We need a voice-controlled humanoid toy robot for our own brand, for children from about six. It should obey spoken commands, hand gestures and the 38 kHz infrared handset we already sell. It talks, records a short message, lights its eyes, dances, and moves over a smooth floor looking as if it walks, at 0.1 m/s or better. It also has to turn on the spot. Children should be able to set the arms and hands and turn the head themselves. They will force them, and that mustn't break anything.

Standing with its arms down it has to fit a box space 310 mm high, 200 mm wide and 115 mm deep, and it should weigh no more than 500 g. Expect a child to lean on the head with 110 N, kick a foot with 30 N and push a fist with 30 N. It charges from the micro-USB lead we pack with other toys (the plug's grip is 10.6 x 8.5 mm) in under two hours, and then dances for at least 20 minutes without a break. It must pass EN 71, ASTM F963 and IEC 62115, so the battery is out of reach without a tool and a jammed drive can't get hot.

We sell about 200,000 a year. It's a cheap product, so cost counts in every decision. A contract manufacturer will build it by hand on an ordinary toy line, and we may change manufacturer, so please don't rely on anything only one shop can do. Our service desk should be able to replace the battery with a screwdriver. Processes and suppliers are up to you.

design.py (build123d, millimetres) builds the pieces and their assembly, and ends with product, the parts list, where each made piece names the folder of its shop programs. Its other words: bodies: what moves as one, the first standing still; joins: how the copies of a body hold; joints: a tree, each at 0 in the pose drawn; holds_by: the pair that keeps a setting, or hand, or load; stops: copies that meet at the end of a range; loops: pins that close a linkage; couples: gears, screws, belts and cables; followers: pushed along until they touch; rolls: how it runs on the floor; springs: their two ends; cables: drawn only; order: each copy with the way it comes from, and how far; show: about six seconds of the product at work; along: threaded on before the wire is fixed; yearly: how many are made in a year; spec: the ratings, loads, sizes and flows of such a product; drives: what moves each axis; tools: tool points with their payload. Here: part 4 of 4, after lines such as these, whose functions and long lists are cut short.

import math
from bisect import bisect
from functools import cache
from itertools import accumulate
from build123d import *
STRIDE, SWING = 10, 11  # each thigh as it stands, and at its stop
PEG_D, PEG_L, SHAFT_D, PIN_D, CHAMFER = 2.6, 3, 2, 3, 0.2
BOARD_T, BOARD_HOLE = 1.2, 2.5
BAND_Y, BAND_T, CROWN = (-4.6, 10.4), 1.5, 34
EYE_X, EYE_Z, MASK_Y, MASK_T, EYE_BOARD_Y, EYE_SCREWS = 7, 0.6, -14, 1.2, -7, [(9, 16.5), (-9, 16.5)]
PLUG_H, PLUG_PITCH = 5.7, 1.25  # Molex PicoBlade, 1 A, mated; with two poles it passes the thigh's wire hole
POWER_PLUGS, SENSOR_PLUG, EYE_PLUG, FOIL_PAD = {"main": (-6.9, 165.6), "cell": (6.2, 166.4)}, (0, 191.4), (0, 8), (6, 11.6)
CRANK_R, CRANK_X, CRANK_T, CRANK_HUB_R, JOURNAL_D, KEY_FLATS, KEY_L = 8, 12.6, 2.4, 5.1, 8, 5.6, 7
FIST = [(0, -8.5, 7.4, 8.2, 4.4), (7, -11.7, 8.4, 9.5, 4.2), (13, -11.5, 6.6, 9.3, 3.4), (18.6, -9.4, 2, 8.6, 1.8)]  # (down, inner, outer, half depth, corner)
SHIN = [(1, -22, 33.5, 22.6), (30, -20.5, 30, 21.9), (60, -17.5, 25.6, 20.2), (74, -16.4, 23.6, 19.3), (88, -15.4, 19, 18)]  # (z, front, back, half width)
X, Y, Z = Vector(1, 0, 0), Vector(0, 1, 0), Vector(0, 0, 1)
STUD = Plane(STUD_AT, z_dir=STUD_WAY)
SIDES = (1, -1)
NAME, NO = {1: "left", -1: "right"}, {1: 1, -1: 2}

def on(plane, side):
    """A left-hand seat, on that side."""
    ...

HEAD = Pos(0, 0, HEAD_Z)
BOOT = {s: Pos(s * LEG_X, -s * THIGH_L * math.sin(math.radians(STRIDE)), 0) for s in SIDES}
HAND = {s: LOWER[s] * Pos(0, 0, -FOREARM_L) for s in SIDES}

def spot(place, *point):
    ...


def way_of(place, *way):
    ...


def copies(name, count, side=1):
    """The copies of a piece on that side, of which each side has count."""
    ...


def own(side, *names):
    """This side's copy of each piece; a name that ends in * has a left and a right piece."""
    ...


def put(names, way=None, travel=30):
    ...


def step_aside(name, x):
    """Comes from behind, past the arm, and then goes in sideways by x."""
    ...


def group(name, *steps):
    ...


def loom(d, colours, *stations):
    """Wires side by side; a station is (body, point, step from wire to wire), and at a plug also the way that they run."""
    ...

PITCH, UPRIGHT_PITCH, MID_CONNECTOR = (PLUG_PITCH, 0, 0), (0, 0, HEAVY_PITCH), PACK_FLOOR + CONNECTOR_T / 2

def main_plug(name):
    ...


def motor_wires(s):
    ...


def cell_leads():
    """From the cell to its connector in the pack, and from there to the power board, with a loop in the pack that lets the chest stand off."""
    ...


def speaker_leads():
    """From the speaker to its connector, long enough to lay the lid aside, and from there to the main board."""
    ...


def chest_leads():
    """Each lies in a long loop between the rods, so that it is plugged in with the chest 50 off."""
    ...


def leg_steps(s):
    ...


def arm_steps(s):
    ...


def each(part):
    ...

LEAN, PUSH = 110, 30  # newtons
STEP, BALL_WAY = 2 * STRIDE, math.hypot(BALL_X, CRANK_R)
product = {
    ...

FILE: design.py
    # Rails. USB 5 V, 0.45 A: socket to the charger on the power board. Cell 3.7 V, 0.5 Ah: plus, minus and thermistor to the power board, by a connector under the pack's lid; then a resettable
    #   fuse (1.5 A) and a transistor that the slide switch works, which cuts everything; then two leads to the main board. Its plugs bear 2 A; both motors at their limit, sound and lamps take 1.6 A.
    #   3.0 V, 0.1 A: regulator on the main board, for controller, memory and sensors.
    # Boot motors: a resettable fuse (0.5 A) and a transistor bridge with a shunt each; the controller's comparators chop it at 0.6 A (0.7 W in a jammed motor), and it stops a motor that stays there. A 1 A plug and two 28 AWG leads each,
    #   through knee, thigh, hip and waist; no brakes or encoders. Speaker: one transistor, two leads with a connector under the lid.
    # Eyes and touch foil: five leads through the neck (plus, red, green, blue, touch). Sensor board: eight leads (3.0 V, ground, right emitter, left emitter, echo, handset, key, microphone).
    "cables": each(motor_wires) + cell_leads() + speaker_leads() + chest_leads()
    + loom(0.7, ("red", "orange", "green", "blue", "white"), ("head", spot(HEAD, EYE_PLUG[0], EYE_BOARD_Y + BOARD_T + PLUG_H, EYE_PLUG[1]), PITCH, Y), ("head", spot(HEAD, 0, 6, 1), (0.9, 0, 0)),
           ("head", spot(HEAD, 0, 0, -22), (0.8, 0, 0)), ("torso", (0, 0, 202), (0.8, 0, 0)), main_plug("eyes"))
    + loom(0.7, ("white",), *[("head", spot(HEAD, FOIL_PAD[0], y, z), PITCH) for y, z in ((-4, 28.2), (-2.4, 23), (-1.6, 15), (EYE_BOARD_Y + BOARD_T, FOIL_PAD[1]))]),
    "order": each(leg_steps) + each(arm_steps) + [
        group("eyes", put("Eye mask-1"), put("Eye diffuser-1", Y, 12)),
        group("head", put("Helmet front-1"), put("Visor-1", Y), put("Touch foil-1", Y, 15), put("@eyes", Y), put("Eye board-1", Y), put(copies("Eye screw", 2), Y), put("Helmet rear-1", Y), put(copies("Helmet screw", 3), Y, 35),
              put("Crown band-1", Z, 40), put("Ear-1", X, 10), put("Ear-2", -X, 10), put("Ear cap-1", X, 10), put("Ear cap-2", -X, 10)),
        group("sensors", put("Sensor board-1"), put(["Key switch-1", "Key plunger-1"], -Y, 10), put([*copies("Infrared emitter", 2), "Infrared receiver-1", "Microphone-1"], -Y, 10), put("Microphone sleeve-1", -Y, 10)),
        group("power", put("Power board-1"), put(["Slide switch-1", "Slide lever-1"], -Y, 10)),
        group("main", put("Main board-1"), put(copies("Motor fuse", 2), -Y, 10)),
        group("chest", put("Chest-1"), put(["Lens strip-1", "Sensor window-1"], Y), put("Power key-1", -Y, 12), put("Ornament-1", -Y, 12), *(put(f"Stud-{NO[s]}", way_of(on(STUD, s), 0, 0, 1), 8) for s in SIDES),
              put("@sensors", Y), put(copies("Sensor board screw", 2), Y), put("@power", Y), put(copies("Power board screw", 2), Y)),
        group("lid", put("Pack lid-1"), put("Speaker-1", -Y, 12), put("Speaker clamp-1", -Y, 12), put(copies("Clamp screw", 2), -Y, 12), put("Cell pad-1", -Y, 12)),
        put("Back-1"), put("Pack-1", Y), put(copies("Pack screw", 2), Y), put("Hip frame-1", -Y), put(copies("Upper frame screw", 2), -Y), put("Pelvis rear-1", Y), put(copies("Lower frame screw", 4), -Y),
        put("Rocker-1", -Y), put("Rocker screw-1", -Y), put("@main", -Y), put("Friction pad-3", -Y), put(copies("Main board screw", 2), -Y),
        # The robot lies on its back. Each side's arm, rod and crank is laid into its two bearings; each leg goes on its crank's key; the axles are threaded through last
        *(put(f"@{NAME[s]} side", -Y, 70) for s in SIDES), *(step_aside(f"@{NAME[s]} leg", s * (KEY_L + 0.3)) for s in SIDES),
        put("Hip axle-1", X, 100), put("Link axle-1", X, 100), put(copies("E-clip", 2), Y, 8), *(step_aside(own(s, "Hip cap*")[0], s * (PEG_L + 0.3)) for s in SIDES),
        put("@head", -Y, 50), put("Waist-1", -Y), put("Pelvis front-1", -Y, 40), put(copies("Pelvis screw", 2), Y), put("@chest", -Y, 50), put(copies("Torso screw", 4), Y, 40),
        put(["Cell-1", "Cell connector-1", "Speaker connector-1"], Y), put("@lid", Y), put(copies("Lid screw", 2), Y),
        *({"put": own(s, "Shin band"), "path": [[0, 0, 5.5], [0, -45, 0]]} for s in SIDES),  # each slides down over its pawls
    ],
    "show": [
        {"light": True, "move": {"left hip": STEP, "roll": 45}, "seconds": 0.4},  # in each step one boot runs 60 while the other creeps 30
        {"move": {"left hip": 0, "roll": 90}, "seconds": 0.4},
        {"move": {"left hip": STEP, "roll": 135}, "seconds": 0.4},
        {"move": {"left hip": STRIDE, "roll": 150}, "seconds": 1},
        {"move": {"neck": 25, "left shoulder": -120, "left elbow": 45, "left wrist": 60, "right elbow": 60, "right wrist": -45}, "seconds": 1.2},
        {"move": {"neck": -25, "left shoulder": 0, "left elbow": 0, "left wrist": 0, "right shoulder": -90, "right elbow": 10, "right wrist": 45}, "seconds": 1.2},
        {"move": {"neck": 0, "right shoulder": 0, "right elbow": 0, "right wrist": 0, "left hip": 0, "roll": 0}, "seconds": 1.2},
    ],
    "spec": {
        "size": [170, 100, 275], "volts": 3.7,
        "grams": 450,
        "loads": [  # a child leans on the head, kicks a boot, and forces a fist
            {"on": "Crown band-1", "newtons": LEAN, "way": [0, 0, -1], "at": spot(HEAD, 0, 0, CROWN)},
            {"on": "Boot outer left-1", "newtons": PUSH, "way": [0, -1, 0], "at": spot(BOOT[1], 0, SHIN[1][2], SHIN[1][0])},
            {"on": "Fist left-1", "newtons": PUSH, "way": way_of(HAND[1], 1, 0, 0), "at": spot(HAND[1], FIST[1][1], 0, -10)},
            {"joint": "left elbow", "newtons": PUSH},
        ],
    },
}
